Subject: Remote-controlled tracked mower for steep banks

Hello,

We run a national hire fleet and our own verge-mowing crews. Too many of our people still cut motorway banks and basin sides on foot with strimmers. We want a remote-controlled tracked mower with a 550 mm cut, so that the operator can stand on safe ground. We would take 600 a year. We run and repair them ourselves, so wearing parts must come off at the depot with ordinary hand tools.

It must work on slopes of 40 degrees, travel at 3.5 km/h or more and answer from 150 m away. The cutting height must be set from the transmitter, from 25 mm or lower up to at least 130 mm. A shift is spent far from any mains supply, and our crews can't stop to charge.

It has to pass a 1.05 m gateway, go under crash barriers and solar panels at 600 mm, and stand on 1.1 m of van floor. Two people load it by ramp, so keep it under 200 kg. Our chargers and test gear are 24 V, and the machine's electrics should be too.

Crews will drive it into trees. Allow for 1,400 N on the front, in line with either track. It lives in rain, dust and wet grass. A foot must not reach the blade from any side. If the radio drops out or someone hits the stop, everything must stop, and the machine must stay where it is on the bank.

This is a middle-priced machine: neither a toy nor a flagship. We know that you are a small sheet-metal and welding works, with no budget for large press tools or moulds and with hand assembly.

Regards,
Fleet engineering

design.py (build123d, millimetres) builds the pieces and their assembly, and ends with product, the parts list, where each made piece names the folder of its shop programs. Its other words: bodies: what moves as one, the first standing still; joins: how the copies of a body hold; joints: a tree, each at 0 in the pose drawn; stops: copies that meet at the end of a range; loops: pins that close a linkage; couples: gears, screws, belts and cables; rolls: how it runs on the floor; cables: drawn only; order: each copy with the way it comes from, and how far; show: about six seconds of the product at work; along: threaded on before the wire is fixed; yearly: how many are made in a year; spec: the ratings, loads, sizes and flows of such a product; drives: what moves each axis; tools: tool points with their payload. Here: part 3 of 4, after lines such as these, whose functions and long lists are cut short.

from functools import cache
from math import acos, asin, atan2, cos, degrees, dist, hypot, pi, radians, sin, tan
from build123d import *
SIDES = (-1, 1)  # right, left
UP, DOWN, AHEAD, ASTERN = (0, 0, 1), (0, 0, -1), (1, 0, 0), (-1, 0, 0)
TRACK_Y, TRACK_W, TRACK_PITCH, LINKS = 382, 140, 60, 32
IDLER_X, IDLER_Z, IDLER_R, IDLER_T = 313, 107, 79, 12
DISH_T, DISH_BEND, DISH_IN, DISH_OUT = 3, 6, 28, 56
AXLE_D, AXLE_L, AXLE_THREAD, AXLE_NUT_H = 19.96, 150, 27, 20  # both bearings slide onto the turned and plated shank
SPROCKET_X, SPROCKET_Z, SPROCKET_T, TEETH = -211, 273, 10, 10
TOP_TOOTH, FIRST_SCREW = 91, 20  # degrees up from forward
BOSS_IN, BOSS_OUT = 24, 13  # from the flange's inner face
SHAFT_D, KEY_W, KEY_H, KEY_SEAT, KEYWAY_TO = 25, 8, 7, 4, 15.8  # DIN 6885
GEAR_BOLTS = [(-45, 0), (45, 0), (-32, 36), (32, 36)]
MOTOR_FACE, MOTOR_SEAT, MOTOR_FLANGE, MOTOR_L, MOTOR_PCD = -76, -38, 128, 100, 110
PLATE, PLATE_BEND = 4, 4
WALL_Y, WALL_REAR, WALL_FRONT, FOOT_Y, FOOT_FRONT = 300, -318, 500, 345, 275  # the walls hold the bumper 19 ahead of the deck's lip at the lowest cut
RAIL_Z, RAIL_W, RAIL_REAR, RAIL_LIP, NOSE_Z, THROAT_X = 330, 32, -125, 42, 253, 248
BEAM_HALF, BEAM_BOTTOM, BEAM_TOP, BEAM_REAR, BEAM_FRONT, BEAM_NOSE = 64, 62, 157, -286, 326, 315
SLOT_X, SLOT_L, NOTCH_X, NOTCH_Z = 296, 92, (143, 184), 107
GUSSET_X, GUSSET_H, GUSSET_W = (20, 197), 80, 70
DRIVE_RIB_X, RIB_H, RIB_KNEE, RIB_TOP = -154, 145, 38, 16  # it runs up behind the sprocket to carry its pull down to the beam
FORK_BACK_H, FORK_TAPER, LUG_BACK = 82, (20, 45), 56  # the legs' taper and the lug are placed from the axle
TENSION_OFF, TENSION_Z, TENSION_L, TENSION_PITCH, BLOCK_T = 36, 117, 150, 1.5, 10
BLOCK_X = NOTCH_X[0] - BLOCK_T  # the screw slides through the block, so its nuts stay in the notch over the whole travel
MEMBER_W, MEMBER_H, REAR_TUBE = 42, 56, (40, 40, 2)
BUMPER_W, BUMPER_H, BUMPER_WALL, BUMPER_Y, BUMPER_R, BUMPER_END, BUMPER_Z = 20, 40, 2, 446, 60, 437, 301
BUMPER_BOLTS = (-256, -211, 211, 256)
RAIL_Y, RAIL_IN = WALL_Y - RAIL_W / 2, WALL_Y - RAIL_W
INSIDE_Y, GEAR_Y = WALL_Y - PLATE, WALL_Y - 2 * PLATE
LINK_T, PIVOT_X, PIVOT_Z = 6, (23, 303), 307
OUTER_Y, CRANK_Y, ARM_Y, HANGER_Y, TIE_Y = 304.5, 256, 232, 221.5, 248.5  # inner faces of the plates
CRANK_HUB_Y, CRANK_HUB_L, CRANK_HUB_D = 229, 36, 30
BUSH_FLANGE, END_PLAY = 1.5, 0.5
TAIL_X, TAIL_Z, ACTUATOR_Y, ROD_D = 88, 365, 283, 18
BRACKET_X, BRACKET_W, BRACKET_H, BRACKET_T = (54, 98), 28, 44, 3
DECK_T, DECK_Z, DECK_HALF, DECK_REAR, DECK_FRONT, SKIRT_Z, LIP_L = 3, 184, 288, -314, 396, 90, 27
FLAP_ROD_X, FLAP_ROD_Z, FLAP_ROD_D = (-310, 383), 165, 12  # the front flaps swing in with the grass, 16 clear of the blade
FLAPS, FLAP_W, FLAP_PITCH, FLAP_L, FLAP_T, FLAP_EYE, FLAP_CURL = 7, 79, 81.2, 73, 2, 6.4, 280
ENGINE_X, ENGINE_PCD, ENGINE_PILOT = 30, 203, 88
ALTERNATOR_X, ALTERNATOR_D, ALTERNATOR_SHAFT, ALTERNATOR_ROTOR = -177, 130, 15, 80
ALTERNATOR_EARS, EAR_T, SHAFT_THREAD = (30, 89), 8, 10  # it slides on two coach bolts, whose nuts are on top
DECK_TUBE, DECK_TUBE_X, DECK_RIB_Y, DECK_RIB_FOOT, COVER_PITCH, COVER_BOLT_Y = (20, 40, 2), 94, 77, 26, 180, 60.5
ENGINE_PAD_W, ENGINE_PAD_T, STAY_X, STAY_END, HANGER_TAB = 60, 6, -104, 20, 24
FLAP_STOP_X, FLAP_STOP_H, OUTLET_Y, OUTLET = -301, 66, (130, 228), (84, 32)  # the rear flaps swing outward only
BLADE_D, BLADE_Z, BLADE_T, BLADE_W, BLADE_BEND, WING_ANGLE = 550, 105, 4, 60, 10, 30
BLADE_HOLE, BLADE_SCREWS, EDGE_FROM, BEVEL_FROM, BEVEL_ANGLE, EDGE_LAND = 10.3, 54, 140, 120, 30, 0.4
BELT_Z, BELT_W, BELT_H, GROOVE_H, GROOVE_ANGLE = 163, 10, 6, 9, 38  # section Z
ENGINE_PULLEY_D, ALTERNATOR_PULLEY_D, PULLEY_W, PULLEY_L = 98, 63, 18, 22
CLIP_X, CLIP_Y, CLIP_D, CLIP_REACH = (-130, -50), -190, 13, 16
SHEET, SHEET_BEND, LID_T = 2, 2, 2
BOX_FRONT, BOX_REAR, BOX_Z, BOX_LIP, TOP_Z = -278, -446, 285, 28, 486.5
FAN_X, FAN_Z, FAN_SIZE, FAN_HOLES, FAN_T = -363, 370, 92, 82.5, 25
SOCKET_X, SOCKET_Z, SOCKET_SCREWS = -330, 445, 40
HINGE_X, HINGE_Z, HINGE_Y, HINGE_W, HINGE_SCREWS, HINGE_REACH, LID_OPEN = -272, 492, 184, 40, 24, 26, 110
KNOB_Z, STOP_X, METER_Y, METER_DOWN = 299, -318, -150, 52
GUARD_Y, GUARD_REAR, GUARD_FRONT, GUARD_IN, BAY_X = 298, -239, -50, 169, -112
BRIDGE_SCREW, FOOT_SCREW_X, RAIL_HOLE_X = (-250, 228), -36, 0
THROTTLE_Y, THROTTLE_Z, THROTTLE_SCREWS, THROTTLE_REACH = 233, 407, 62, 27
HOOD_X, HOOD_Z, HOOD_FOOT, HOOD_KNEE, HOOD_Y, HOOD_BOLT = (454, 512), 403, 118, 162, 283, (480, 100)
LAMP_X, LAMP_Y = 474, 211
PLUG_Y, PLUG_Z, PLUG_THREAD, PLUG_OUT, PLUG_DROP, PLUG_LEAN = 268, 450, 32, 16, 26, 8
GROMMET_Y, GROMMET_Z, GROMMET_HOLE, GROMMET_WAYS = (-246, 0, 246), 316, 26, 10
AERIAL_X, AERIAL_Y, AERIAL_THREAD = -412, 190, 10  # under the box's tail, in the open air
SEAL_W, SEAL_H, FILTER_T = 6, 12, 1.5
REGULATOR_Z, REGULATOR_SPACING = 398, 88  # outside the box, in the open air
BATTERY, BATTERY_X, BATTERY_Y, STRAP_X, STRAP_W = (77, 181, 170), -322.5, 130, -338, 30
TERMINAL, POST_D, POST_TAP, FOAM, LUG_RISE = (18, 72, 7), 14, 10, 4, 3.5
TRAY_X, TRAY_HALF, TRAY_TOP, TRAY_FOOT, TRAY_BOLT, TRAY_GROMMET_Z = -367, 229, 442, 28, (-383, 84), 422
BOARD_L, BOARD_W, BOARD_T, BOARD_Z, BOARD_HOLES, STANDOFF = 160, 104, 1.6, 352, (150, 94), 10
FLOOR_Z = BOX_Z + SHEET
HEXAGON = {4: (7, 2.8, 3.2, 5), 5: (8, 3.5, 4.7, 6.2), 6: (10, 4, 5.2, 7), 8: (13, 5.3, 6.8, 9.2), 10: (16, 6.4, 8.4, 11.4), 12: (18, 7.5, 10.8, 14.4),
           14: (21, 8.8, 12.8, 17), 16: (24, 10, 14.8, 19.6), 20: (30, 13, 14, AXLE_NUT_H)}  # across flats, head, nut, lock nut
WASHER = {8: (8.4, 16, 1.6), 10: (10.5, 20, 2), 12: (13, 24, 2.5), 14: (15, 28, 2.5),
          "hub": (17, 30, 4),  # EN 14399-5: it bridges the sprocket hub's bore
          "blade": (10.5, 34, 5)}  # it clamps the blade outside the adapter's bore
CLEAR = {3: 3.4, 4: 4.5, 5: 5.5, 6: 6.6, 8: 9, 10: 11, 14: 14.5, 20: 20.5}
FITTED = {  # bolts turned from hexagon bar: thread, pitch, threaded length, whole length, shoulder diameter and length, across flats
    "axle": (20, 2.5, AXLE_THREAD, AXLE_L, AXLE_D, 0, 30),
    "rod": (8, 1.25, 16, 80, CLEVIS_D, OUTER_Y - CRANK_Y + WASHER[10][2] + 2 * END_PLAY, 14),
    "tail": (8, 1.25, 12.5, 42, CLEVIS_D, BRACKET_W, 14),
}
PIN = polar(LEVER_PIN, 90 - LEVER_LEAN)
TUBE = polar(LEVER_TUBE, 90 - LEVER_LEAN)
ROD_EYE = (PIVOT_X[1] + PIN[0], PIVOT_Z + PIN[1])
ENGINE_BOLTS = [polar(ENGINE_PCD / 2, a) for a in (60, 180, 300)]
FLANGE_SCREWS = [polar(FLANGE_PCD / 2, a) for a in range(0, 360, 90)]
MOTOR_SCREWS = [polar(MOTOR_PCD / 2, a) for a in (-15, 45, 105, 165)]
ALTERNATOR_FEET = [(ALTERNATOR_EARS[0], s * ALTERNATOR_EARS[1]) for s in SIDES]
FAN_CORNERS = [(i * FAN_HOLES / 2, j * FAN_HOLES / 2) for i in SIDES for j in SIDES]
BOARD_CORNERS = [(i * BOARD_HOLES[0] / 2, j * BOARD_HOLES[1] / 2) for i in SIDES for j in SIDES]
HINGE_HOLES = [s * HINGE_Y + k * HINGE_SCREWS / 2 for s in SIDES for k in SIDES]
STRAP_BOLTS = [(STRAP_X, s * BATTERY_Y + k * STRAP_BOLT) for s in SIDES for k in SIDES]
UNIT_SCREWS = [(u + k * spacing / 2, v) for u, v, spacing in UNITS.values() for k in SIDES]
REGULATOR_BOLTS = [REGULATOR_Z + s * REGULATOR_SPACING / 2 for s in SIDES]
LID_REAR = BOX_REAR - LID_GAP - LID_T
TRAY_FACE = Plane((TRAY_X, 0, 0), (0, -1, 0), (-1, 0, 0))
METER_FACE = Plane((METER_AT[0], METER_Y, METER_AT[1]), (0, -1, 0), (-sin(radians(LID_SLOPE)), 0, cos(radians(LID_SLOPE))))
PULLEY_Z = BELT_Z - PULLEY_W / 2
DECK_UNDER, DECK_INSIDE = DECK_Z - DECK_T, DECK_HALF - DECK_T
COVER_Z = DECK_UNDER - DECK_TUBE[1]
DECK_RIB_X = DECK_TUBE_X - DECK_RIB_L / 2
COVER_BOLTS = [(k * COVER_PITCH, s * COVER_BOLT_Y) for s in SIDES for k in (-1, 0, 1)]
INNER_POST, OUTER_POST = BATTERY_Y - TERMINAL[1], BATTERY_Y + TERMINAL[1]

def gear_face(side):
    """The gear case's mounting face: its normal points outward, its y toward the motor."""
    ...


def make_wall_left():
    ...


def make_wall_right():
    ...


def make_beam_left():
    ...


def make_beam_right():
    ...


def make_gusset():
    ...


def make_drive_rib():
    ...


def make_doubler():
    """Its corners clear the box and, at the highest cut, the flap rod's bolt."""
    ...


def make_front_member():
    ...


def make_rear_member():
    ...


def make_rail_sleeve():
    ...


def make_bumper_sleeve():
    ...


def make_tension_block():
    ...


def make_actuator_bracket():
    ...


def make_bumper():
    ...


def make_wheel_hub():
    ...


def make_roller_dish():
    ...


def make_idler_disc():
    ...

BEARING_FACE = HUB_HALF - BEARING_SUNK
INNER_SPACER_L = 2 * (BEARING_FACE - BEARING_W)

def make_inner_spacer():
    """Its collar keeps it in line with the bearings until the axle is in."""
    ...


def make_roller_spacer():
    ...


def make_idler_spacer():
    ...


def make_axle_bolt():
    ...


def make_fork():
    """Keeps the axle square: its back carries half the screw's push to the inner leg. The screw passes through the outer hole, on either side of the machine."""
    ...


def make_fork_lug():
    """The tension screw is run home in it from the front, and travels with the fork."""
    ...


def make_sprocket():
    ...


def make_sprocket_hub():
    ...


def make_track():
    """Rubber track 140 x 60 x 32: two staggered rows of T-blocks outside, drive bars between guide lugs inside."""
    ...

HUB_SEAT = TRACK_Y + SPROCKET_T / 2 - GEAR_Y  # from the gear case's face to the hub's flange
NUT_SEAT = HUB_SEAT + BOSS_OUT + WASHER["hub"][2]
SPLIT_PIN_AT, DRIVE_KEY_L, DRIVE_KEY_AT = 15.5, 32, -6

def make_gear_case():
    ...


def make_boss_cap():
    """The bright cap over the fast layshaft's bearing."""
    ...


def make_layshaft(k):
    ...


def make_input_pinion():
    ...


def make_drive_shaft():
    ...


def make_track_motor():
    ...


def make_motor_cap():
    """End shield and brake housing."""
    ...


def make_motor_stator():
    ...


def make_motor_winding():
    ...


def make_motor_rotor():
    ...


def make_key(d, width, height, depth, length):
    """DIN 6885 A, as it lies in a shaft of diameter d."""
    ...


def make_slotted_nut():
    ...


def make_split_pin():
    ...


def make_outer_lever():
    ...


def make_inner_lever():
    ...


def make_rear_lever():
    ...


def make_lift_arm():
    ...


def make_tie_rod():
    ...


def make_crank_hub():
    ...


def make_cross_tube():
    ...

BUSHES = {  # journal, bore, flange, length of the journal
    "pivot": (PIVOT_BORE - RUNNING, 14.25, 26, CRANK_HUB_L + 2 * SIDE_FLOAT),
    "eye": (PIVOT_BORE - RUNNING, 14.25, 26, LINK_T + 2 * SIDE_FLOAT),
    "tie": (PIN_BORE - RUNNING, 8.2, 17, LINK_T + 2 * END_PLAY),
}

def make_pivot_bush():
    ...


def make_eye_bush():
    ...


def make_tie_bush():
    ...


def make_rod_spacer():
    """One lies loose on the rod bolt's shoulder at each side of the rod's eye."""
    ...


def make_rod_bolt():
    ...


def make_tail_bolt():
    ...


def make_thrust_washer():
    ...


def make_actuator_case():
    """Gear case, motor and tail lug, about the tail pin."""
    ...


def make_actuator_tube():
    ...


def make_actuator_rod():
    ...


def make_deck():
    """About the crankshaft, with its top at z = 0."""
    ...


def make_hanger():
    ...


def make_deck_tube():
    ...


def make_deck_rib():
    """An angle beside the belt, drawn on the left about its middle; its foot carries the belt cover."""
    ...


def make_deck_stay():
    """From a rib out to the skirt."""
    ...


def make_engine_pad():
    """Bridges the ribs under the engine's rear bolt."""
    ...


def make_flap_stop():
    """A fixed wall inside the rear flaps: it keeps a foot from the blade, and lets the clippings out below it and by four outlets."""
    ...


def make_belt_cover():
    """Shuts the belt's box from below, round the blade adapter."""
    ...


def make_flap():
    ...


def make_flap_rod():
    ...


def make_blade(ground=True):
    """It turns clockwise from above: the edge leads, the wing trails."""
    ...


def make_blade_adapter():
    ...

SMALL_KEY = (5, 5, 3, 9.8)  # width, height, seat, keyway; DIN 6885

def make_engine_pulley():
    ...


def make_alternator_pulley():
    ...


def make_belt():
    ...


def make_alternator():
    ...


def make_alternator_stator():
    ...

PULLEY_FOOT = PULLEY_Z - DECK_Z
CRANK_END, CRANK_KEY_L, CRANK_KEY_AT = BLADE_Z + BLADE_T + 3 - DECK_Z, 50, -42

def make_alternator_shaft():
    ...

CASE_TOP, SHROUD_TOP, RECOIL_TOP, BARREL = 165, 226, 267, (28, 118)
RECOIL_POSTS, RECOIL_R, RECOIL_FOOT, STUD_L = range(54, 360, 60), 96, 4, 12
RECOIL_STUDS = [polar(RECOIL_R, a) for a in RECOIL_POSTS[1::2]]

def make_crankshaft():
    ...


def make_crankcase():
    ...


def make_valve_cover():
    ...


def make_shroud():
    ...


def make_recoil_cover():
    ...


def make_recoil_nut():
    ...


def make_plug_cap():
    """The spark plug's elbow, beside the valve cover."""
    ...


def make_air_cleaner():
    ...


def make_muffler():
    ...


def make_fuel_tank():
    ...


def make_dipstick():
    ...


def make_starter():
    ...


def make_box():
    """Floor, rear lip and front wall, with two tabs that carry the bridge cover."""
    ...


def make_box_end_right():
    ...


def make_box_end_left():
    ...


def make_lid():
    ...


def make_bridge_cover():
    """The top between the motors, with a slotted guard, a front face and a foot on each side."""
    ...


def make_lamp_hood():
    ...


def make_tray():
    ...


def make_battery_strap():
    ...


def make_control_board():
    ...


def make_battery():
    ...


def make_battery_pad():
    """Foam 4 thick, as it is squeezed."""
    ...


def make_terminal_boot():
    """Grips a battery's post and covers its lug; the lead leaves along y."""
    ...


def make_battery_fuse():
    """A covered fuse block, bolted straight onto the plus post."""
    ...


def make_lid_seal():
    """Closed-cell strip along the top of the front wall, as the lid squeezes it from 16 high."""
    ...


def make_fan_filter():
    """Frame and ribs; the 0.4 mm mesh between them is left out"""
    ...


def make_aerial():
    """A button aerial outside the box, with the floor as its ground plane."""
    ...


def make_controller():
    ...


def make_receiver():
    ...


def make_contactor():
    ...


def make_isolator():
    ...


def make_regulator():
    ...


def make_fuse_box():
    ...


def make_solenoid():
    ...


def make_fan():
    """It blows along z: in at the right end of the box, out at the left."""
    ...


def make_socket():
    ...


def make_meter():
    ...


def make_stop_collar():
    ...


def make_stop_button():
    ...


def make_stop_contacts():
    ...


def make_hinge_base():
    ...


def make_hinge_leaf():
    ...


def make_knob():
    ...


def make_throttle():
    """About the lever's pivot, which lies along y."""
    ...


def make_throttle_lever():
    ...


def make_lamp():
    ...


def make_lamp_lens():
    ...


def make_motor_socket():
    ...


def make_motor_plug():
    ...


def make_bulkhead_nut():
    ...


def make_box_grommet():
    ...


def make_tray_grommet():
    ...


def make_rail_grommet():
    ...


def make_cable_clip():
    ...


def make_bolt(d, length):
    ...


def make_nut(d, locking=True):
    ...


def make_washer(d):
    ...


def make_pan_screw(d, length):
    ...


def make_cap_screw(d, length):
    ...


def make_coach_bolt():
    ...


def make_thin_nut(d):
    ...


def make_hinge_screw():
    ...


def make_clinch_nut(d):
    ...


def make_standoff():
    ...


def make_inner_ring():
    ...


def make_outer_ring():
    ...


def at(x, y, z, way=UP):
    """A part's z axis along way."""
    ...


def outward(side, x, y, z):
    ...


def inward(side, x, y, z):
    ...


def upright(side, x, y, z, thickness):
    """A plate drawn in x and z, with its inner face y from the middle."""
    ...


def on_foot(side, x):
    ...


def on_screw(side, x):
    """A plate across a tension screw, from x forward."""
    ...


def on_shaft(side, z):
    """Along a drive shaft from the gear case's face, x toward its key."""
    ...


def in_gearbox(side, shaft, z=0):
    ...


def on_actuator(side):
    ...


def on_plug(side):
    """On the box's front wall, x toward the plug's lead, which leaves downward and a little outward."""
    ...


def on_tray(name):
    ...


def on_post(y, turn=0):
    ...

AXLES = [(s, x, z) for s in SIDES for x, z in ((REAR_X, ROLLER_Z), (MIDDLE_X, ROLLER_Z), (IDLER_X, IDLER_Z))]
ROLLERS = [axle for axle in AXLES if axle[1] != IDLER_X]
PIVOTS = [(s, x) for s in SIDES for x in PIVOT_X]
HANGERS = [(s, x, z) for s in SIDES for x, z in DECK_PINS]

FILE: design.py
CRANK_HUBS = [(s, x, CRANK_HUB_Y + CRANK_HUB_L / 2, PIVOT_Z, CRANK_HUB_L) for s, x in PIVOTS]  # side, x, middle, z, width
LOCATED = [CRANK_HUBS[1], *((s, x, ARM_Y + LINK_T / 2, z, LINK_T) for s, x, z in HANGERS), *CRANK_HUBS[::2]]
FLAP_PLACES = [(x, (k - (FLAPS - 1) / 2) * FLAP_PITCH) for x in FLAP_ROD_X for k in range(FLAPS)]
ENGINE, ALTERNATOR, BELT_BOX = Pos(ENGINE_X, 0, DECK_Z), Pos(ALTERNATOR_X, 0, DECK_Z), Pos(DECK_RIB_X, 0, COVER_Z)
KEYED = Rot(0, 0, 90)  # the crankshaft's key points to the left
THROTTLE_X = GUARD_FRONT + THROTTLE_REACH
TENSION_NUTS = (NOTCH_X[0], NOTCH_X[0] + HEXAGON[10][2] + WASHER[10][2])
EYE_L, TIE_BUSH_L = (BUSH_FLANGE + BUSHES[kind][3] for kind in ("eye", "tie"))
PIVOT_END = RAIL_IN - BUSH_FLANGE - BUSHES["pivot"][3]
BOARD_FACE = STANDOFF - SHEET
FAN_Y = INSIDE_Y - SHEET - FILTER_T - FAN_T

if __name__ == "__main__":
    gusset, drive_rib, doubler = make_gusset(), make_drive_rib(), make_doubler()
    rail_sleeve, bumper_sleeve, tension_block, bracket = make_rail_sleeve(), make_bumper_sleeve(), make_tension_block(), make_actuator_bracket()
    wheel_hub, dish, idler_disc, fork, fork_lug, track = make_wheel_hub(), make_roller_dish(), make_idler_disc(), make_fork(), make_fork_lug(), make_track()
    inner_ring, outer_ring = make_inner_ring(), make_outer_ring()
    inner_spacer, roller_spacer, idler_spacer = make_inner_spacer(), make_roller_spacer(), make_idler_spacer()
    gear_case, drive_shaft, slow_shaft, fast_shaft, input_pinion = make_gear_case(), make_drive_shaft(), make_layshaft(1), make_layshaft(2), make_input_pinion()
    track_motor, motor_cap, stator, winding, rotor = make_track_motor(), make_motor_cap(), make_motor_stator(), make_motor_winding(), make_motor_rotor()
    sprocket, sprocket_hub, slotted_nut, split_pin = make_sprocket(), make_sprocket_hub(), make_slotted_nut(), make_split_pin()
    drive_key = make_key(SHAFT_D, KEY_W, KEY_H, KEY_SEAT, DRIVE_KEY_L)
    outer_lever, inner_lever, rear_lever, lift_arm, tie_rod = make_outer_lever(), make_inner_lever(), make_rear_lever(), make_lift_arm(), make_tie_rod()
    crank_hub, pivot_bush, eye_bush, tie_bush, rod_spacer = make_crank_hub(), make_pivot_bush(), make_eye_bush(), make_tie_bush(), make_rod_spacer()
    actuator_case, actuator_tube, actuator_rod = make_actuator_case(), make_actuator_tube(), make_actuator_rod()
    hanger, flap, flap_rod, clip = make_hanger(), make_flap(), make_flap_rod(), make_cable_clip()
    battery, battery_pad, strap, controller, fan, standoff = make_battery(), make_battery_pad(), make_battery_strap(), make_controller(), make_fan(), make_standoff()
    hinge_base, hinge_leaf, hinge_screw, lamp, lens = make_hinge_base(), make_hinge_leaf(), make_hinge_screw(), make_lamp(), make_lamp_lens()
    motor_socket, motor_plug, bulkhead_nut, box_grommet, rail_grommet = make_motor_socket(), make_motor_plug(), make_bulkhead_nut(), make_box_grommet(), make_rail_grommet()
    axle_bolt, rod_bolt, tail_bolt, thrust_washer, coach_bolt = make_axle_bolt(), make_rod_bolt(), make_tail_bolt(), make_thrust_washer(), make_coach_bolt()
    deck_rib, deck_stay, boss_cap, recoil_nut = make_deck_rib(), make_deck_stay(), make_boss_cap(), make_recoil_nut()
    boot, fan_filter, aerial = make_terminal_boot(), make_fan_filter(), make_aerial()
    assembly = Compound(children=[
        Location() * make_wall_right(),  # Wall right-1
        Location() * make_wall_left(),  # Wall left-1
        Pos(0, -TRACK_Y, 0) * make_beam_right(),  # Beam right-1

        Pos(0, TRACK_Y, 0) * make_beam_left(),  # Beam left-1
        *[on_foot(s, x) * gusset for s in SIDES for x in GUSSET_X],  # Gusset
        *[on_foot(s, DRIVE_RIB_X) * drive_rib for s in SIDES],  # Drive rib
        *[upright(s, 0, GEAR_Y, 0, PLATE) * doubler for s in SIDES],  # Doubler
        *[inward(s, x, INSIDE_Y, PIVOT_Z) * rail_sleeve for s, x in PIVOTS],  # Rail sleeve
        *[on_screw(s, BLOCK_X) * tension_block for s in SIDES],  # Tension block
        *[Pos(0, s * ACTUATOR_Y, RAIL_Z) * bracket for s in SIDES],  # Actuator bracket
        Pos(WALL_FRONT, 0, RAIL_Z) * make_front_member(),  # Front member-1
        Pos(BOX_FRONT - REAR_TUBE[0] / 2, 0, BOX_Z - REAR_TUBE[1] / 2) * make_rear_member(),  # Rear member-1
        Location() * make_box(),  # Box-1
        upright(-1, 0, INSIDE_Y - SHEET, 0, SHEET) * make_box_end_right(),  # Box end right-1
        upright(1, 0, INSIDE_Y - SHEET, 0, SHEET) * make_box_end_left(),  # Box end left-1
        Pos(WALL_FRONT + BUMPER_W / 2, 0, BUMPER_Z) * make_bumper(),  # Bumper-1
        *[at(WALL_FRONT, y, BUMPER_Z, AHEAD) * bumper_sleeve for y in BUMPER_BOLTS],  # Bumper sleeve
        *[at(WALL_FRONT + BUMPER_W, y, BUMPER_Z, AHEAD) * make_bolt(10, 40) for y in BUMPER_BOLTS],  # Bumper bolt
        *[at(WALL_FRONT - PLATE, y, BUMPER_Z, ASTERN) * make_nut(10) for y in BUMPER_BOLTS],  # Bumper nut

        *[outward(s, x, TRACK_Y, z) * wheel_hub for s, x, z in AXLES],  # Wheel hub
        *[at(x, s * TRACK_Y + k * DISH_IN, z, (0, k, 0)) * dish for s, x, z in ROLLERS for k in SIDES],  # Roller dish
        *[outward(s, IDLER_X, TRACK_Y - IDLER_T / 2, IDLER_Z) * idler_disc for s in SIDES],  # Idler disc
        *[at(x, s * TRACK_Y + k * INNER_SPACER_L / 2, z, (0, k, 0)) * inner_ring for s, x, z in AXLES for k in SIDES],  # Inner ring
        *[at(x, s * TRACK_Y + k * INNER_SPACER_L / 2, z, (0, k, 0)) * outer_ring for s, x, z in AXLES for k in SIDES],  # Outer ring
        *[outward(s, x, TRACK_Y, z) * inner_spacer for s, x, z in AXLES],  # Inner spacer
        *[at(x, s * TRACK_Y + k * BEARING_FACE, z, (0, k, 0)) * roller_spacer for s, x, z in ROLLERS for k in SIDES],  # Roller spacer
        *[at(IDLER_X, s * TRACK_Y + k * BEARING_FACE, IDLER_Z, (0, k, 0)) * idler_spacer for s in SIDES for k in SIDES],  # Idler spacer
        *[outward(s, x, TRACK_Y + BEAM_HALF, z) * axle_bolt for s, x, z in AXLES],  # Axle bolt
        *[inward(s, x, TRACK_Y - BEAM_HALF, z) * make_nut(20) for s, x, z in AXLES],  # Axle nut
        *[Pos(IDLER_X, s * TRACK_Y, IDLER_Z) * fork for s in SIDES],  # Fork
        *[on_screw(s, IDLER_X - LUG_BACK) * fork_lug for s in SIDES],  # Fork lug
        *[at(IDLER_X - LUG_BACK + BLOCK_T, s * (TRACK_Y + TENSION_OFF), TENSION_Z, AHEAD) * make_bolt(10, TENSION_L) for s in SIDES],  # Tension screw
        *[at(x, s * (TRACK_Y + TENSION_OFF), TENSION_Z, AHEAD) * make_nut(10, False) for s in SIDES for x in TENSION_NUTS],  # Tension nut
        *[at(TENSION_NUTS[1], s * (TRACK_Y + TENSION_OFF), TENSION_Z, ASTERN) * make_washer(10) for s in SIDES],  # Tension washer
        *[Pos(0, s * TRACK_Y, 0) * track for s in SIDES],  # Track

        *[gear_face(s).location * gear_case for s in SIDES],  # Gear case
        *[in_gearbox(s, 2) * boss_cap for s in SIDES],  # Boss cap
        *[in_gearbox(s, 1) * slow_shaft for s in SIDES],  # Slow layshaft
        *[in_gearbox(s, 2) * fast_shaft for s in SIDES],  # Fast layshaft
        *[in_gearbox(s, 3) * input_pinion for s in SIDES],  # Input pinion
        *[in_gearbox(s, 3, MOTOR_FACE) * track_motor for s in SIDES],  # Track motor
        *[in_gearbox(s, 3, MOTOR_FACE) * stator for s in SIDES],  # Motor stator
        *[in_gearbox(s, 3, MOTOR_FACE) * winding for s in SIDES],  # Motor winding
        *[in_gearbox(s, 3, MOTOR_FACE) * rotor for s in SIDES],  # Motor rotor
        *[in_gearbox(s, 3, MOTOR_FACE - MOTOR_L) * motor_cap for s in SIDES],  # Motor cap
        *[in_gearbox(s, 3, MOTOR_SEAT) * Pos(*p) * make_cap_screw(6, 50) for s in SIDES for p in MOTOR_SCREWS],  # Motor screw
        *[on_shaft(s, 0) * drive_shaft for s in SIDES],  # Drive shaft
        *[gear_face(s).location * Pos(*p, 2 * PLATE) * make_bolt(8, 25) for s in SIDES for p in GEAR_BOLTS],  # Gear bolt
        *[on_shaft(s, HUB_SEAT + DRIVE_KEY_AT) * drive_key for s in SIDES],  # Drive key
        *[on_shaft(s, HUB_SEAT) * sprocket_hub for s in SIDES],  # Sprocket hub
        *[upright(s, SPROCKET_X, TRACK_Y - SPROCKET_T / 2, SPROCKET_Z, SPROCKET_T) * Rot(0, 0, FIRST_SCREW) * sprocket for s in SIDES],  # Sprocket
        *[on_shaft(s, HUB_SEAT - SPROCKET_T) * Pos(*p) * Rot(180, 0, 0) * make_cap_screw(8, 20) for s in SIDES for p in FLANGE_SCREWS],  # Sprocket screw
        *[on_shaft(s, HUB_SEAT + BOSS_OUT) * make_washer("hub") for s in SIDES],  # Hub washer
        *[on_shaft(s, NUT_SEAT) * slotted_nut for s in SIDES],  # Slotted nut
        *[on_shaft(s, NUT_SEAT + SPLIT_PIN_AT) * split_pin for s in SIDES],  # Split pin

        *[upright(s, PIVOT_X[1], OUTER_Y, PIVOT_Z, LINK_T) * outer_lever for s in SIDES],  # Outer lever
        *[upright(s, PIVOT_X[1], CRANK_Y, PIVOT_Z, LINK_T) * inner_lever for s in SIDES],  # Inner lever
        *[upright(s, PIVOT_X[0], CRANK_Y, PIVOT_Z, LINK_T) * rear_lever for s in SIDES],  # Rear lever
        *[upright(s, x, ARM_Y, PIVOT_Z, LINK_T) * lift_arm for s, x in PIVOTS],  # Lift arm
        *[outward(s, x, CRANK_HUB_Y, PIVOT_Z) * crank_hub for s, x in PIVOTS],  # Crank hub
        at(PIVOT_X[1] + TUBE[0], 0, PIVOT_Z + TUBE[1], (0, 1, 0)) * make_cross_tube(),  # Cross tube-1
        *[outward(s, x, PIVOT_END, PIVOT_Z) * pivot_bush for s, x in PIVOTS],  # Pivot bush
        *[outward(s, PIVOT_X[1], WALL_Y, PIVOT_Z) * eye_bush for s in SIDES],  # Eye bush
        *[outward(s, x, HANGER_Y + LINK_T, z) * eye_bush for s, x, z in HANGERS],  # Eye bush
        *[outward(s, PIVOT_X[0], WALL_Y, PIVOT_Z) * make_bolt(14, 100) for s in SIDES],  # Rear pivot bolt
        *[outward(s, PIVOT_X[1], WALL_Y + EYE_L, PIVOT_Z) * make_bolt(14, 110) for s in SIDES],  # Front pivot bolt
        *[outward(s, x, HANGER_Y + LINK_T + EYE_L, z) * make_washer(14) for s, x, z in HANGERS],  # Hanger washer
        *[inward(s, x, HANGER_Y, z) * make_washer(14) for s, x, z in HANGERS],  # Hanger washer
        *[inward(s, x, PIVOT_END, PIVOT_Z) * make_nut(14) for s, x in PIVOTS],  # Pivot nut
        *[inward(s, x, HANGER_Y - WASHER[14][2], z) * make_nut(14) for s, x, z in HANGERS],  # Pivot nut
        *[outward(s, x, HANGER_Y + LINK_T + EYE_L + WASHER[14][2], z) * make_bolt(14, 45) for s, x, z in HANGERS[::2]],  # Hanger bolt
        *[outward(s, x, HANGER_Y + LINK_T + EYE_L + WASHER[14][2], z) * make_cap_screw(14, 45) for s, x, z in HANGERS[1::2]],  # Hanger screw
        *[at(x, s * (y + k * (width / 2 + END_PLAY)), z, (0, s * k, 0)) * thrust_washer for s, x, y, z, width in LOCATED for k in SIDES],  # Thrust washer
        *[upright(s, PIVOT_X[0] + PIN[0], TIE_Y - END_PLAY, PIVOT_Z + PIN[1], LINK_T) * tie_rod for s in SIDES],  # Tie rod
        *[inward(s, x + PIN[0], CRANK_Y, PIVOT_Z + PIN[1]) * tie_bush for s, x in PIVOTS],  # Tie bush
        *[inward(s, x + PIN[0], CRANK_Y - TIE_BUSH_L, PIVOT_Z + PIN[1]) * make_washer(8) for s, x in PIVOTS],  # Tie washer
        *[outward(s, PIVOT_X[0] + PIN[0], CRANK_Y + LINK_T, PIVOT_Z + PIN[1]) * make_washer(8) for s in SIDES],  # Tie washer
        *[inward(s, x + PIN[0], CRANK_Y - TIE_BUSH_L - WASHER[8][2], PIVOT_Z + PIN[1]) * make_nut(8) for s, x in PIVOTS],  # Tie nut
        *[outward(s, PIVOT_X[0] + PIN[0], CRANK_Y + LINK_T + WASHER[8][2], PIVOT_Z + PIN[1]) * make_bolt(8, 30) for s in SIDES],  # Tie bolt
        *[outward(s, ROD_EYE[0], CRANK_Y + LINK_T + FITTED["rod"][5], ROD_EYE[1]) * rod_bolt for s in SIDES],  # Rod bolt
        *[at(ROD_EYE[0], s * ACTUATOR_Y + k * (ROD_D / 2 + END_PLAY), ROD_EYE[1], (0, k, 0)) * rod_spacer for s in SIDES for k in SIDES],  # Rod spacer
        *[outward(s, ROD_EYE[0], OUTER_Y + LINK_T, ROD_EYE[1]) * make_washer(10) for s in SIDES],  # Rod washer
        *[on_actuator(s) * actuator_case for s in SIDES],  # Actuator case
        *[on_actuator(s) * actuator_tube for s in SIDES],  # Actuator tube
        *[on_actuator(s) * actuator_rod for s in SIDES],  # Actuator rod
        *[inward(s, TAIL_X, ACTUATOR_Y - BRACKET_W / 2, TAIL_Z) * tail_bolt for s in SIDES],  # Tail bolt
        *[outward(s, TAIL_X, ACTUATOR_Y + BRACKET_W / 2, TAIL_Z) * make_washer(8) for s in SIDES],  # Tail washer
        *[outward(s, TAIL_X, ACTUATOR_Y + BRACKET_W / 2 + WASHER[8][2], TAIL_Z) * make_nut(8) for s in SIDES],  # Tail nut

        ENGINE * make_deck(),  # Deck-1
        Pos(DECK_TUBE_X + DECK_TUBE[0] / 2, 0, DECK_UNDER - DECK_TUBE[1] / 2) * make_deck_tube(),  # Deck tube-1
        *[BELT_BOX * Rot(0, 0, turn) * deck_rib for turn in (180, 0)],  # Deck rib
        *[Plane((STAY_X - s * DECK_T / 2, 0, DECK_UNDER), (0, s, 0), (s, 0, 0)).location * deck_stay for s in SIDES],  # Deck stay
        ENGINE * Pos(*ENGINE_BOLTS[1], -DECK_T - ENGINE_PAD_T) * make_engine_pad(),  # Engine pad-1
        Pos(FLAP_STOP_X, 0, DECK_UNDER) * Plane.YZ.location * make_flap_stop(),  # Flap stop-1
        BELT_BOX * Pos(0, 0, -SHEET) * make_belt_cover(),  # Belt cover-1
        *[BELT_BOX * Pos(x, y, DECK_T) * make_clinch_nut(6) for x, y in COVER_BOLTS],  # Belt cover nut
        *[BELT_BOX * at(x, y, -SHEET, DOWN) * make_bolt(6, 12) for x, y in COVER_BOLTS],  # Belt cover bolt
        *[upright(s, x, HANGER_Y, z, LINK_T) * hanger for s, x, z in HANGERS],  # Hanger
        *[at(x, 0, FLAP_ROD_Z, (0, 1, 0)) * flap_rod for x in FLAP_ROD_X],  # Flap rod
        *[Pos(x, y, FLAP_ROD_Z) * flap for x, y in FLAP_PLACES],  # Flap
        *[outward(s, x, DECK_HALF, FLAP_ROD_Z) * make_bolt(6, 16) for x in FLAP_ROD_X for s in SIDES],  # Flap bolt
        ENGINE * make_crankcase(),  # Crankcase-1
        ENGINE * KEYED * make_crankshaft(),  # Crankshaft-1
        ENGINE * make_valve_cover(),  # Valve cover-1
        ENGINE * make_shroud(),  # Shroud-1
        ENGINE * make_recoil_cover(),  # Recoil cover-1
        *[ENGINE * Pos(*p, SHROUD_TOP + RECOIL_FOOT) * recoil_nut for p in RECOIL_STUDS],  # Recoil nut
        ENGINE * make_plug_cap(),  # Plug cap-1
        ENGINE * make_air_cleaner(),  # Air cleaner-1
        ENGINE * make_muffler(),  # Muffler-1
        ENGINE * make_fuel_tank(),  # Fuel tank-1
        ENGINE * make_dipstick(),  # Dipstick-1
        ENGINE * make_starter(),  # Starter-1
        *[ENGINE * at(x, y, -DECK_T, DOWN) * make_bolt(8, 20) for x, y in ENGINE_BOLTS[::2]],  # Deck bolt
        ENGINE * at(*ENGINE_BOLTS[1], -DECK_T - ENGINE_PAD_T, DOWN) * make_bolt(8, 25),  # Pad bolt-1
        *[ALTERNATOR * at(x, y, -DECK_T, DOWN) * coach_bolt for x, y in ALTERNATOR_FEET],  # Slot bolt
        *[ALTERNATOR * Pos(x, y, EAR_T) * make_washer(8) for x, y in ALTERNATOR_FEET],  # Slot washer
        *[ALTERNATOR * Pos(x, y, EAR_T + WASHER[8][2]) * make_nut(8) for x, y in ALTERNATOR_FEET],  # Slot nut
        ENGINE * KEYED * Pos(0, 0, CRANK_KEY_AT) * make_key(SHAFT_D, KEY_W, KEY_H, KEY_SEAT, CRANK_KEY_L),  # Crank key-1
        Pos(ENGINE_X, 0, PULLEY_Z) * KEYED * make_engine_pulley(),  # Engine pulley-1
        Pos(ENGINE_X, 0, BLADE_Z + BLADE_T) * KEYED * make_blade_adapter(),  # Blade adapter-1
        Pos(ENGINE_X, 0, BLADE_Z) * make_blade(),  # Blade-1
        at(ENGINE_X, 0, BLADE_Z, DOWN) * make_washer("blade"),  # Blade washer-1
        at(ENGINE_X, 0, BLADE_Z - WASHER["blade"][2], DOWN) * make_bolt(10, 35),  # Blade bolt-1
        *[at(ENGINE_X + s * BLADE_SCREWS / 2, 0, BLADE_Z, DOWN) * make_bolt(8, 16) for s in SIDES],  # Blade screw
        ALTERNATOR * make_alternator(),  # Alternator-1
        ALTERNATOR * make_alternator_stator(),  # Alternator stator-1
        ALTERNATOR * make_alternator_shaft(),  # Alternator shaft-1
        ALTERNATOR * Pos(0, 0, PULLEY_FOOT + PULLEY_L / 2) * make_key(ALTERNATOR_SHAFT, *SMALL_KEY[:3], 16),  # Alternator key-1
        Pos(ALTERNATOR_X, 0, PULLEY_Z) * make_alternator_pulley(),  # Alternator pulley-1
        at(ALTERNATOR_X, 0, PULLEY_Z, DOWN) * make_washer(12),  # Pulley washer-1
        at(ALTERNATOR_X, 0, PULLEY_Z - WASHER[12][2], DOWN) * make_thin_nut(12),  # Pulley nut-1
        Pos(ENGINE_X, 0, BELT_Z) * make_belt(),  # Belt-1
        *[Pos(x, CLIP_Y, DECK_Z) * clip for x in CLIP_X],  # Cable clip
        *[at(x, CLIP_Y + CLIP_REACH, DECK_Z + SHEET) * make_bolt(6, 10) for x in CLIP_X],  # Clip bolt
        *[at(x, CLIP_Y + CLIP_REACH, DECK_Z - DECK_T, DOWN) * make_clinch_nut(6) for x in CLIP_X],  # Clip nut

        Location() * make_tray(),  # Tray-1
        *[on_tray(name) * controller for name in ("Controller right", "Controller left")],  # Controller
        on_tray("Receiver") * make_receiver(),  # Receiver-1
        on_tray("Contactor") * make_contactor(),  # Contactor-1
        on_tray("Isolator") * make_isolator(),  # Isolator-1
        on_tray("Fuse box") * make_fuse_box(),  # Fuse box-1
        on_tray("Solenoid") * make_solenoid(),  # Solenoid-1
        *[TRAY_FACE.location * Pos(u, v, 2) * make_pan_screw(4, 6) for u, v in UNIT_SCREWS],  # Unit screw
        *[at(TRAY_X + SHEET, -u, v, AHEAD) * make_clinch_nut(4) for u, v in UNIT_SCREWS],  # Unit nut
        *[TRAY_FACE.location * Pos(u, BOARD_Z + v, -SHEET) * standoff for u, v in BOARD_CORNERS],  # Standoff
        TRAY_FACE.location * Pos(0, BOARD_Z, BOARD_FACE) * make_control_board(),  # Control board-1
        *[TRAY_FACE.location * Pos(u, BOARD_Z + v, BOARD_FACE + BOARD_T) * make_pan_screw(3, 6) for u, v in BOARD_CORNERS],  # Board screw
        *[at(x, y, BOX_Z, DOWN) * make_clinch_nut(6) for x, y in STRAP_BOLTS],  # Clinch nut
        *[at(BRIDGE_SCREW[0], s * BRIDGE_SCREW[1], TOP_Z - 2 * SHEET, DOWN) * make_clinch_nut(6) for s in SIDES],  # Clinch nut
        at(BOX_REAR + SHEET, 0, KNOB_Z, AHEAD) * make_clinch_nut(6),  # Clinch nut-7
        *[at(TRAY_BOLT[0], s * TRAY_BOLT[1], FLOOR_Z + SHEET) * make_clinch_nut(6) for s in SIDES],  # Clinch nut
        *[at(BOX_FRONT - SHEET, 0, z, ASTERN) * make_clinch_nut(6) for z in REGULATOR_BOLTS],  # Clinch nut
        *[at(FOOT_SCREW_X, s * RAIL_Y, RAIL_Z - PLATE, DOWN) * make_clinch_nut(6) for s in SIDES],  # Clinch nut
        *[at(x, y, FLOOR_Z + SHEET) * make_bolt(6, 10) for x, y in STRAP_BOLTS],  # Cover bolt
        *[at(TRAY_BOLT[0], s * TRAY_BOLT[1], BOX_Z, DOWN) * make_bolt(6, 10) for s in SIDES],  # Cover bolt
        *[at(BRIDGE_SCREW[0], s * BRIDGE_SCREW[1], TOP_Z) * make_bolt(6, 10) for s in SIDES],  # Cover bolt
        *[at(FOOT_SCREW_X, s * RAIL_Y, RAIL_Z + SHEET) * make_bolt(6, 10) for s in SIDES],  # Cover bolt
        *[at(BOX_FRONT + 4, 0, z, AHEAD) * make_bolt(6, 10) for z in REGULATOR_BOLTS],  # Cover bolt
        Pos(BOX_FRONT, 0, REGULATOR_Z) * make_regulator(),  # Regulator-1
        *[Pos(BATTERY_X, s * BATTERY_Y, FLOOR_Z) * battery for s in SIDES],  # Battery
        *[Pos(STRAP_X, s * BATTERY_Y, FLOOR_Z) * strap for s in SIDES],  # Battery strap
        on_post(OUTER_POST) * make_battery_fuse(),  # Battery fuse-1
        on_post(OUTER_POST) * Pos(0, 0, TERMINAL[2] + LUG_RISE) * make_bolt(6, 12),  # Post bolt-1
        *[on_post(y, turn) * boot for y, turn in ((-OUTER_POST, 180), (-INNER_POST, -20), (INNER_POST, 200))],  # Terminal boot
        Pos(BOX_FRONT - SHEET, 0, TOP_Z - LID_T) * make_lid_seal(),  # Lid seal-1
        *[at(AERIAL_X, s * AERIAL_Y, BOX_Z, DOWN) * aerial for s in SIDES],  # Aerial
        *[at(AERIAL_X, s * AERIAL_Y, FLOOR_Z) * make_thin_nut(AERIAL_THREAD) for s in SIDES],  # Aerial nut
        *[at(x, s * BATTERY_Y, FLOOR_Z + BATTERY[2] / 2, way) * battery_pad for x, way in ((TRAY_X + SHEET, AHEAD), (BOX_FRONT - SHEET, ASTERN)) for s in SIDES],  # Battery pad
        *[at(STRAP_X, s * BATTERY_Y, FLOOR_Z + BATTERY[2]) * battery_pad for s in SIDES],  # Battery pad
        *[inward(s, FAN_X, INSIDE_Y - SHEET, FAN_Z) * Rot(0, 0, 90) * fan_filter for s in SIDES],  # Fan filter
        *[at(FAN_X, y, FAN_Z, (0, 1, 0)) * fan for y in (-FAN_Y - FAN_T, FAN_Y)],  # Fan
        *[outward(s, FAN_X + u, INSIDE_Y, FAN_Z + v) * make_pan_screw(4, 35) for s in SIDES for u, v in FAN_CORNERS],  # Fan screw
        *[inward(s, FAN_X + u, FAN_Y, FAN_Z + v) * make_nut(4) for s in SIDES for u, v in FAN_CORNERS],  # Fan nut
        Plane((SOCKET_X, INSIDE_Y, SOCKET_Z), ASTERN, (0, 1, 0)).location * make_socket(),  # Socket-1
        *[outward(1, SOCKET_X + k * SOCKET_SCREWS / 2, INSIDE_Y + 3, SOCKET_Z) * make_pan_screw(4, 12) for k in SIDES],  # Socket screw
        *[inward(1, SOCKET_X + k * SOCKET_SCREWS / 2, INSIDE_Y - SHEET, SOCKET_Z) * make_nut(4) for k in SIDES],  # Socket nut
        *[on_plug(s) * motor_socket for s in SIDES],  # Motor socket
        *[on_plug(s) * motor_plug for s in SIDES],  # Motor plug
        *[at(BOX_FRONT - SHEET, s * PLUG_Y, PLUG_Z, ASTERN) * bulkhead_nut for s in SIDES],  # Bulkhead nut
        *[at(BOX_FRONT, y, GROMMET_Z, AHEAD) * box_grommet for y in GROMMET_Y],  # Box grommet
        at(TRAY_X, 0, TRAY_GROMMET_Z, ASTERN) * make_tray_grommet(),  # Tray grommet-1
        *[at(RAIL_HOLE_X, s * RAIL_Y, RAIL_Z) * rail_grommet for s in SIDES],  # Rail grommet

        Location() * make_lid(),  # Lid-1
        *[Pos(HINGE_X, s * HINGE_Y, HINGE_Z) * hinge_base for s in SIDES],  # Hinge base
        *[Pos(HINGE_X, s * HINGE_Y, HINGE_Z) * hinge_leaf for s in SIDES],  # Hinge leaf
        *[at(BOX_FRONT - SHEET, y, HINGE_Z - HINGE_REACH, ASTERN) * make_clinch_nut(4) for y in HINGE_HOLES],  # Hinge nut
        *[at(HINGE_X - HINGE_REACH, y, TOP_Z - LID_T, DOWN) * make_clinch_nut(4) for y in HINGE_HOLES],  # Hinge nut
        *[at(BOX_FRONT + 4, y, HINGE_Z - HINGE_REACH, AHEAD) * hinge_screw for y in HINGE_HOLES],  # Hinge screw
        *[at(HINGE_X - HINGE_REACH, y, TOP_Z + 4) * hinge_screw for y in HINGE_HOLES],  # Hinge screw
        at(LID_REAR, 0, KNOB_Z, ASTERN) * make_knob(),  # Knob-1
        METER_FACE.location * make_meter(),  # Meter-1
        Pos(STOP_X, 0, TOP_Z) * make_stop_collar(),  # Stop collar-1
        Pos(STOP_X, 0, TOP_Z) * make_stop_button(),  # Stop button-1
        Pos(STOP_X, 0, TOP_Z - LID_T) * make_stop_contacts(),  # Stop contacts-1
        Location() * make_bridge_cover(),  # Bridge cover-1
        Pos(THROTTLE_X, THROTTLE_Y, THROTTLE_Z) * make_throttle(),  # Throttle-1
        Pos(THROTTLE_X, THROTTLE_Y, THROTTLE_Z) * make_throttle_lever(),  # Throttle lever-1
        *[at(GUARD_FRONT + 2, THROTTLE_Y + k * THROTTLE_SCREWS / 2, THROTTLE_Z, AHEAD) * make_bolt(5, 12) for k in SIDES],  # Throttle bolt
        *[at(GUARD_FRONT - SHEET, THROTTLE_Y + k * THROTTLE_SCREWS / 2, THROTTLE_Z, ASTERN) * make_nut(5) for k in SIDES],  # Throttle nut
        Location() * make_lamp_hood(),  # Lamp hood-1
        *[at(HOOD_BOLT[0], s * HOOD_BOLT[1], RAIL_Z + SHEET) * make_bolt(8, 16) for s in SIDES],  # Hood bolt
        *[Pos(LAMP_X, s * LAMP_Y, RAIL_Z) * lamp for s in SIDES],  # Lamp
        *[Pos(LAMP_X, s * LAMP_Y, RAIL_Z) * lens for s in SIDES],  # Lamp lens
        *[at(x, s * y, RAIL_Z - PLATE, DOWN) * make_nut(8) for x, y in ((LAMP_X, LAMP_Y), HOOD_BOLT) for s in SIDES],  # Member nut
    ])


# ---------------------------------------------------------------- the product

def copies(name, *numbers):
    return [f"{name}-{n}" for n in numbers]


def first(name, count):
    return copies(name, *range(1, count + 1))


def made(material, finish, *names, **more):
    return {name: {"folder": name.lower().replace(" ", "_"), "material": material, "finish": finish, **more} for name in names}


def bought(what, finish, *names, **more):
    return {name: {"bought": what, "finish": finish, **more} for name in names}


def thread(d, pitch, start, end, male=False):
    return {"male": male, "d": d, "pitch": pitch, "from": start, "to": end}


S235, DC01, FREE_CUTTING = "mild steel S235", "steel DC01", "free-cutting steel 11SMnPb30"
BLUE, GREY, BLACK, YELLOW_ZINC, ZINC, RED = "#1448d8 paint", "#3b444c paint", "#1b1c1f plastic", "#cdb95e zinc steel", "zinc steel", "#e02814 plastic"
MOTOR = "brushless DC motor 24 V 1000 W 3000 rpm with Hall sensors and an 8 N m spring-applied brake"
GEARBOX = "three-stage spur gearbox 27:1, 150 N m, with ball bearings and lip seals"
PETROL_ENGINE = "vertical-shaft petrol engine 224 cc 4.4 kW with 24 V electric start"
ACTUATOR = "linear actuator 24 V 50 W 1500 N, 50 mm stroke, lead screw, end switches, IP65"
GENERATOR = "permanent-magnet alternator 28 V 1000 W"
STOP = "emergency stop switch 22 mm, latching, 1 NC 24 V DC 10 A"
WORK_LAMP = "LED work lamp 24 V 18 W"
CONNECTOR = "keyed bulkhead connector with an angled plug, 3 poles 120 A, IP67"
WHEEL_BEARING = "sealed ball bearing 6004-2RS, 20 x 42 x 12"

pieces = {
    **made(S235, BLUE, "Wall right", "Wall left", "Beam right", "Beam left", "Gusset", "Drive rib", "Doubler", "Rail sleeve", "Actuator bracket", "Front member", "Rear member", "Fork", "Tension block"),
    **made(S235, BLUE, "Fork lug", threads=[thread(10, TENSION_PITCH, [0, 0, 0], [0, 0, BLOCK_T])]),
    **made(DC01, BLUE, "Box", "Box end right", "Box end left", "Lid", "Bridge cover", "Lamp hood"),
    **made(S235, GREY, "Bumper", "Idler disc", "Sprocket", "Outer lever", "Inner lever", "Rear lever", "Lift arm", "Crank hub", "Cross tube", "Tie rod", "Deck", "Hanger"),
    **made(FREE_CUTTING, ZINC, "Rod spacer", "Blade adapter"),
    **made("phosphor bronze", "phosphor bronze", "Pivot bush", "Eye bush", "Tie bush"),
    **made("aluminium 6061-T6", "aluminium", "Engine pulley", "Alternator pulley"),
    **made(DC01, ZINC, "Tray"),
    **made(S235, YELLOW_ZINC, "Wheel hub"),
    **made(DC01, YELLOW_ZINC, "Roller dish"),
    **made("steel C45", GREY, "Sprocket hub"),
    **made(DC01, GREY, "Flap"),

    **made(S235, ZINC, "Inner spacer", "Roller spacer", "Idler spacer", "Battery strap", "Bumper sleeve"),
    **made("steel C45", ZINC, "Flap rod"),
    **made("wear steel 450 HB", "black paint", "Blade"),
    **made("FR4", "green", "Control board"),
    **made(S235, GREY, "Deck tube", "Deck rib", "Deck stay", "Engine pad", "Flap stop", "Belt cover"),
    **{name: piece for kind, (size, pitch, threaded, length, *_) in FITTED.items()
       for name, piece in made("steel C45", YELLOW_ZINC, f"{kind.title()} bolt", threads=[thread(size, pitch, [0, 0, threaded - length], [0, 0, -length], True)]).items()},

    **bought("rubber track 140 x 60 x 32 with steel cords and drive bars", "#2a2c2e rubber", "Track", material="rubber NR", grams=7600),
    **bought("cogged V-belt ZX 25, 10 x 6, 657 pitch length", "black rubber", "Belt", material="rubber CR", grams=45),
    **bought(GEARBOX, "#17181a paint", "Gear case", material="aluminium A380", grams=1700, threads=[thread(8, 1.25, [*p, 0], [*p, -22]) for p in GEAR_BOLTS]),
    **bought(MOTOR, "aluminium", "Track motor", material="aluminium 6063-T6", grams=950, threads=[thread(6, 1, [*p, 0], [*p, -14]) for p in MOTOR_SCREWS]),
    **bought(MOTOR, "#17181a paint", "Motor cap", material="aluminium A380", grams=950),
    **bought(MOTOR, "steel", "Motor stator", material="electrical steel M400-50A", grams=1250),
    **bought(MOTOR, "copper", "Motor winding", material="copper", grams=750),
    **bought(MOTOR, "steel", "Motor rotor", material="steel C45", grams=1200),
    **bought(GEARBOX, "steel", "Input pinion", material="case-hardening steel 16MnCr5", grams=50),
    **bought(GEARBOX, ZINC, "Boss cap", material=DC01, grams=8),
    **bought(GEARBOX, "steel", "Fast layshaft", material="case-hardening steel 16MnCr5", grams=450),
    **bought(GEARBOX, "steel", "Slow layshaft", material="case-hardening steel 16MnCr5", grams=700),
    **bought(GEARBOX, "steel", "Drive shaft", material="alloy steel 42CrMo4", grams=1100, threads=[thread(16, 2, [0, 0, NUT_SEAT + 22], [0, 0, HUB_SEAT + BOSS_OUT - 1], True)]),
    **bought("slotted nut DIN 935 M16", YELLOW_ZINC, "Slotted nut", material="steel C45", grams=35, threads=[thread(16, 2, [0, 0, 0], [0, 0, 19])]),
    **bought("split pin ISO 1234 4 x 36", ZINC, "Split pin", material=S235, grams=4, set=True),  # its legs are spread after fitting
    **bought("parallel key DIN 6885 A 8 x 7 x 32", "steel", "Drive key", material="steel C45", grams=13),
    **bought("parallel key DIN 6885 A 8 x 7 x 50", "steel", "Crank key", material="steel C45", grams=21),
    **bought("parallel key DIN 6885 A 5 x 5 x 16", "steel", "Alternator key", material="steel C45", grams=3),
    **bought(ACTUATOR, "#b4b3a0 paint", "Actuator case", material="aluminium A380", grams=850),
    **bought(ACTUATOR, "aluminium", "Actuator tube", material="aluminium 6063-T6", grams=180),
    **bought(ACTUATOR, "chrome", "Actuator rod", material="stainless steel 304", grams=150),
    **bought(PETROL_ENGINE, "#77797b paint", "Crankcase", material="aluminium A380", grams=8400, threads=[thread(8, 1.25, [*p, 0], [*p, 22]) for p in ENGINE_BOLTS]),
    **bought(PETROL_ENGINE, "steel", "Crankshaft", material="alloy steel 42CrMo4", grams=1150, threads=[thread(10, 1.5, [0, 0, CRANK_END], [0, 0, CRANK_END + 34])]),
    **bought(PETROL_ENGINE, ZINC, "Valve cover", material=DC01, grams=150),
    **bought(PETROL_ENGINE, "#26282b plastic", "Shroud", material="PP", grams=2400, threads=[thread(6, 1, [*p, SHROUD_TOP], [*p, SHROUD_TOP + STUD_L], True) for p in RECOIL_STUDS]),
    **bought(PETROL_ENGINE, "#26282b plastic", "Recoil cover", "Air cleaner", material="PP", grams=400),
    **bought(PETROL_ENGINE, "#1d1d1f paint", "Muffler", "Starter", material=DC01, grams=900),
    **bought(PETROL_ENGINE, BLACK, "Fuel tank", material="HDPE", grams=1200),
    **bought(PETROL_ENGINE, BLACK, "Dipstick", material="PA6", grams=50),
    **bought("flange nut JIS B 1190 M6", ZINC, "Recoil nut", material="cold-heading steel C10C", threads=[thread(6, 1, [0, 0, 0], [0, 0, 6])]),
    **bought(PETROL_ENGINE, "black rubber", "Plug cap", material="bakelite", grams=20),
    **bought(GENERATOR, "#94999d paint", "Alternator", material="aluminium A380", grams=1300),
    **bought(GENERATOR, "#17181a paint", "Alternator stator", material="electrical steel M400-50A", grams=950),
    **bought(GENERATOR, "steel", "Alternator shaft", material="steel C45", grams=1250, threads=[thread(12, 1.75, [0, 0, PULLEY_FOOT - SHAFT_THREAD], [0, 0, PULLEY_FOOT + 1], True)]),
    **bought("sealed lead-acid battery 12 V 24 Ah", BLACK, "Battery", material="ABS", grams=6500,
             threads=[thread(6, 1, *([TERMINAL[0], s * TERMINAL[1], BATTERY[2] + TERMINAL[2] - depth] for depth in (0, POST_TAP))) for s in SIDES]),
    **bought("self-adhesive foam pad 100 x 30 x 6", "black foam", "Battery pad", material="foam"),
    **bought("battery-top fuse block 32 V with a cover and fuses of 150, 50 and 15 A", RED, "Battery fuse", material="PA6-GF30", grams=90),
    **bought("battery terminal boot for 16 mm2", "black rubber", "Terminal boot", material="rubber EPDM", grams=5),
    **bought("self-adhesive closed-cell EPDM foam strip 6 x 16", "black foam", "Lid seal", material="foam"),
    **bought("fan filter 92 mm with 0.4 mm mesh", BLACK, "Fan filter", material="PA6", grams=6),
    **bought("button aerial 2.4 GHz with a coaxial lead, IP67", BLACK, "Aerial", material="ASA", grams=15, threads=[thread(AERIAL_THREAD, 0.75, [0, 0, 0], [0, 0, -10], True)]),
    **bought("brushless motor controller 24 V 50 A, 100 A for 10 s, with an enable input and an 80 A strip fuse", "aluminium", "Controller", material="aluminium 6063-T6", grams=380),
    **bought("radio receiver 2.4 GHz 5 V, 200 m, with fail-safe", BLACK, "Receiver", material="ABS", grams=20),
    **bought("contactor 24 V coil 200 A", BLACK, "Contactor", material="PBT-GF30", grams=250),
    **bought("battery isolator switch and circuit breaker 24 V 125 A", BLACK, "Isolator", material="PBT-GF30", grams=120),
    **bought("three-phase rectifier and charge regulator 28 V 40 A, potted", "#17181a paint", "Regulator", material="aluminium A380", grams=380),
    **bought("fuse box 32 V with a minus bar and fuses of 60 and 15 A", BLACK, "Fuse box", material="PA6-GF30", grams=110),
    **bought("starter solenoid 24 V 100 A", YELLOW_ZINC, "Solenoid", material=DC01, grams=170),
    **bought("fan 92 x 92 x 25, 24 V 2 W", BLACK, "Fan", material="PBT-GF30", grams=90),
    **bought("charging socket 24 V 10 A with cap", BLACK, "Socket", material="PA6", grams=20),
    **bought("battery meter 24 V, snap-in", BLACK, "Meter", material="ABS", grams=20),
    **bought(STOP, "#f2c80f plastic", "Stop collar", material="PA6", grams=15, threads=[thread(22, 1, [0, 0, -16], [0, 0, 0], True)]),
    **bought(STOP, RED, "Stop button", material="PA6", grams=12),
    **bought(STOP, BLACK, "Stop contacts", material="PA6", grams=30, threads=[thread(22, 1, [0, 0, 0], [0, 0, -16])]),
    **bought("torque hinge 40 mm, 3 N m, with a stop at 110 degrees", "#17181a paint", "Hinge base", "Hinge leaf", material="zinc", grams=40),
    **bought("star knob DIN 6336, M6 x 10", BLACK, "Knob", material="PA6", grams=20, threads=[thread(6, 1, [0, 0, 0], [0, 0, -10], True)]),
    **bought("friction throttle control with Bowden cable", BLACK, "Throttle", material="PA6", grams=60),
    **bought("friction throttle control with Bowden cable", RED, "Throttle lever", material="PA6", grams=15),
    **bought(WORK_LAMP, "#17181a paint", "Lamp", material="aluminium A380", grams=220, threads=[thread(8, 1.25, [0, 0, 0], [0, 0, -16], True)]),
    **bought(WORK_LAMP, "chrome", "Lamp lens", material="PC", grams=15),
    **bought(CONNECTOR, BLACK, "Motor socket", material="PA6", grams=25, threads=[thread(PLUG_THREAD, 1.5, [0, 0, 0], [0, 0, -10], True)]),
    **bought(CONNECTOR, BLACK, "Motor plug", material="PA6", grams=35),
    **bought("lock nut M32 x 1.5", BLACK, "Bulkhead nut", material="PA6", grams=4, threads=[thread(PLUG_THREAD, 1.5, [0, 0, 0], [0, 0, 6])]),
    **bought("cable clip 13 mm, rubber lined", "black rubber", "Cable clip", material=DC01, grams=6),
    **bought("five-way grommet for a 26 mm hole", "black rubber", "Box grommet", material="rubber EPDM", grams=4),
    **bought("grommet 26 x 22 x 2", "black rubber", "Tray grommet", material="rubber EPDM", grams=2),
    **bought("grommet 10 x 5.5 x 4", "black rubber", "Rail grommet", material="rubber EPDM", grams=1),
    **bought("coach bolt DIN 603 M8 x 25", "blackened steel", "Slot bolt", material="bolt steel 23MnB4", threads=[thread(8, 1.25, [0, 0, -7], [0, 0, -25], True)]),
    **bought("low-head socket screw DIN 7984 M14 x 45", YELLOW_ZINC, "Hanger screw", material="bolt steel 23MnB4", threads=[thread(14, 2, [0, 0, -11], [0, 0, -45], True)]),
    **bought("bronze thrust washer 20 x 28 x 2.5", "phosphor bronze", "Thrust washer", material="phosphor bronze"),
    **bought("hardened washer EN 14399-5, 17 x 30 x 4, 300 HV", YELLOW_ZINC, "Hub washer", material="steel C45"),
    **bought("hardened mower blade washer 10.5 x 34 x 5, 350 HV", YELLOW_ZINC, "Blade washer", material="steel C45"),
    **bought("nylon-insert nut DIN 985 M20", YELLOW_ZINC, "Axle nut", material="bolt steel 23MnB4", threads=[thread(20, 2.5, [0, 0, 0], [0, 0, AXLE_NUT_H])]),
    **bought(WHEEL_BEARING, "steel", "Inner ring", material="bearing steel 100Cr6", grams=20),
    **bought(WHEEL_BEARING, "steel", "Outer ring", material="bearing steel 100Cr6", grams=49),
    **{name: {"bought": what, "finish": YELLOW_ZINC} for name, what in {
        "Tension screw": "ISO4017 M10x150", "Tension nut": "ISO4032 M10", "Tension washer": "ISO7089 M10", "Bumper bolt": "ISO4017 M10x40", "Bumper nut": "ISO7040 M10",
        "Rear pivot bolt": "ISO4017 M14x100", "Front pivot bolt": "ISO4017 M14x110",
        "Hanger bolt": "ISO4017 M14x45", "Hanger washer": "ISO7089 M14", "Pivot nut": "ISO7040 M14", "Tie bolt": "ISO4017 M8x30", "Rod washer": "ISO7089 M10", "Tie washer": "ISO7089 M8",
        "Tie nut": "ISO7040 M8", "Pad bolt": "ISO4017 M8x25", "Flap bolt": "ISO4017 M6x16", "Deck bolt": "ISO4017 M8x20", "Blade bolt": "ISO4017 M10x35",
        "Blade screw": "ISO4017 M8x16", "Pulley washer": "ISO7089 M12", "Pulley nut": "ISO4035 M12", "Belt cover bolt": "ISO4017 M6x12", "Cover bolt": "ISO4017 M6x10"}.items()},
    **{name: {"bought": what, "finish": ZINC} for name, what in {
        "Tail washer": "ISO7089 M8", "Post bolt": "ISO4017 M6x12", "Belt cover nut": "CLINCH M6", "Aerial nut": "ISO4035 M10x0.75",
        "Tail nut": "ISO7040 M8", "Hood bolt": "ISO4017 M8x16", "Member nut": "ISO7040 M8", "Throttle bolt": "ISO4017 M5x12", "Throttle nut": "ISO7040 M5", "Unit screw": "ISO7045 M4x6",
        "Board screw": "ISO7045 M3x6", "Standoff": "STANDOFF M3x10", "Clinch nut": "CLINCH M6", "Clip nut": "CLINCH M6", "Hinge nut": "CLINCH M4", "Unit nut": "CLINCH M4",
        "Fan screw": "ISO7045 M4x35", "Fan nut": "ISO10511 M4", "Socket screw": "ISO7045 M4x12", "Socket nut": "ISO10511 M4", "Clip bolt": "ISO4017 M6x10", "Motor screw": "ISO4762 M6x50"}.items()},
    **{name: {"bought": what, "finish": "blackened steel"} for name, what in {
        "Slot nut": "ISO7040 M8", "Slot washer": "ISO7089 M8", "Gear bolt": "ISO4017 M8x25", "Sprocket screw": "ISO4762 M8x20", "Hinge screw": "ISO10642 M4x8"}.items()},
}


ACROSS = [0, 1, 0]
HANDS = ((-1, "right", 1), (1, "left", 2))  # side, its name, its copy
WHEELS = ("rear idler", "roller", "front idler")
GEAR_TRAIN = ("Drive shaft", "Slow layshaft", "Fast layshaft", "Input pinion")
# The idler slides back to the slot's end. Ahead, the taut track stops it; the slot and the screw have 19 more for stretch
SLACK = IDLER_X - SLOT_X + (SLOT_L - CLEAR[20]) / 2
BACKED_OFF = 360 * SLACK / TENSION_PITCH


def pair(name, n):
    return copies(name, 2 * n - 1, 2 * n)


def four(name, n):
    return copies(name, *range(4 * n - 3, 4 * n + 1))


def each(n, *names):
    return [f"{name}-{n}" for name in names]


def hinge(name, on, moves, place, axis=ACROSS, **more):
    return {"name": name, "type": "hinge", "on": on, "moves": moves, "at": list(place), "axis": list(axis), **more}
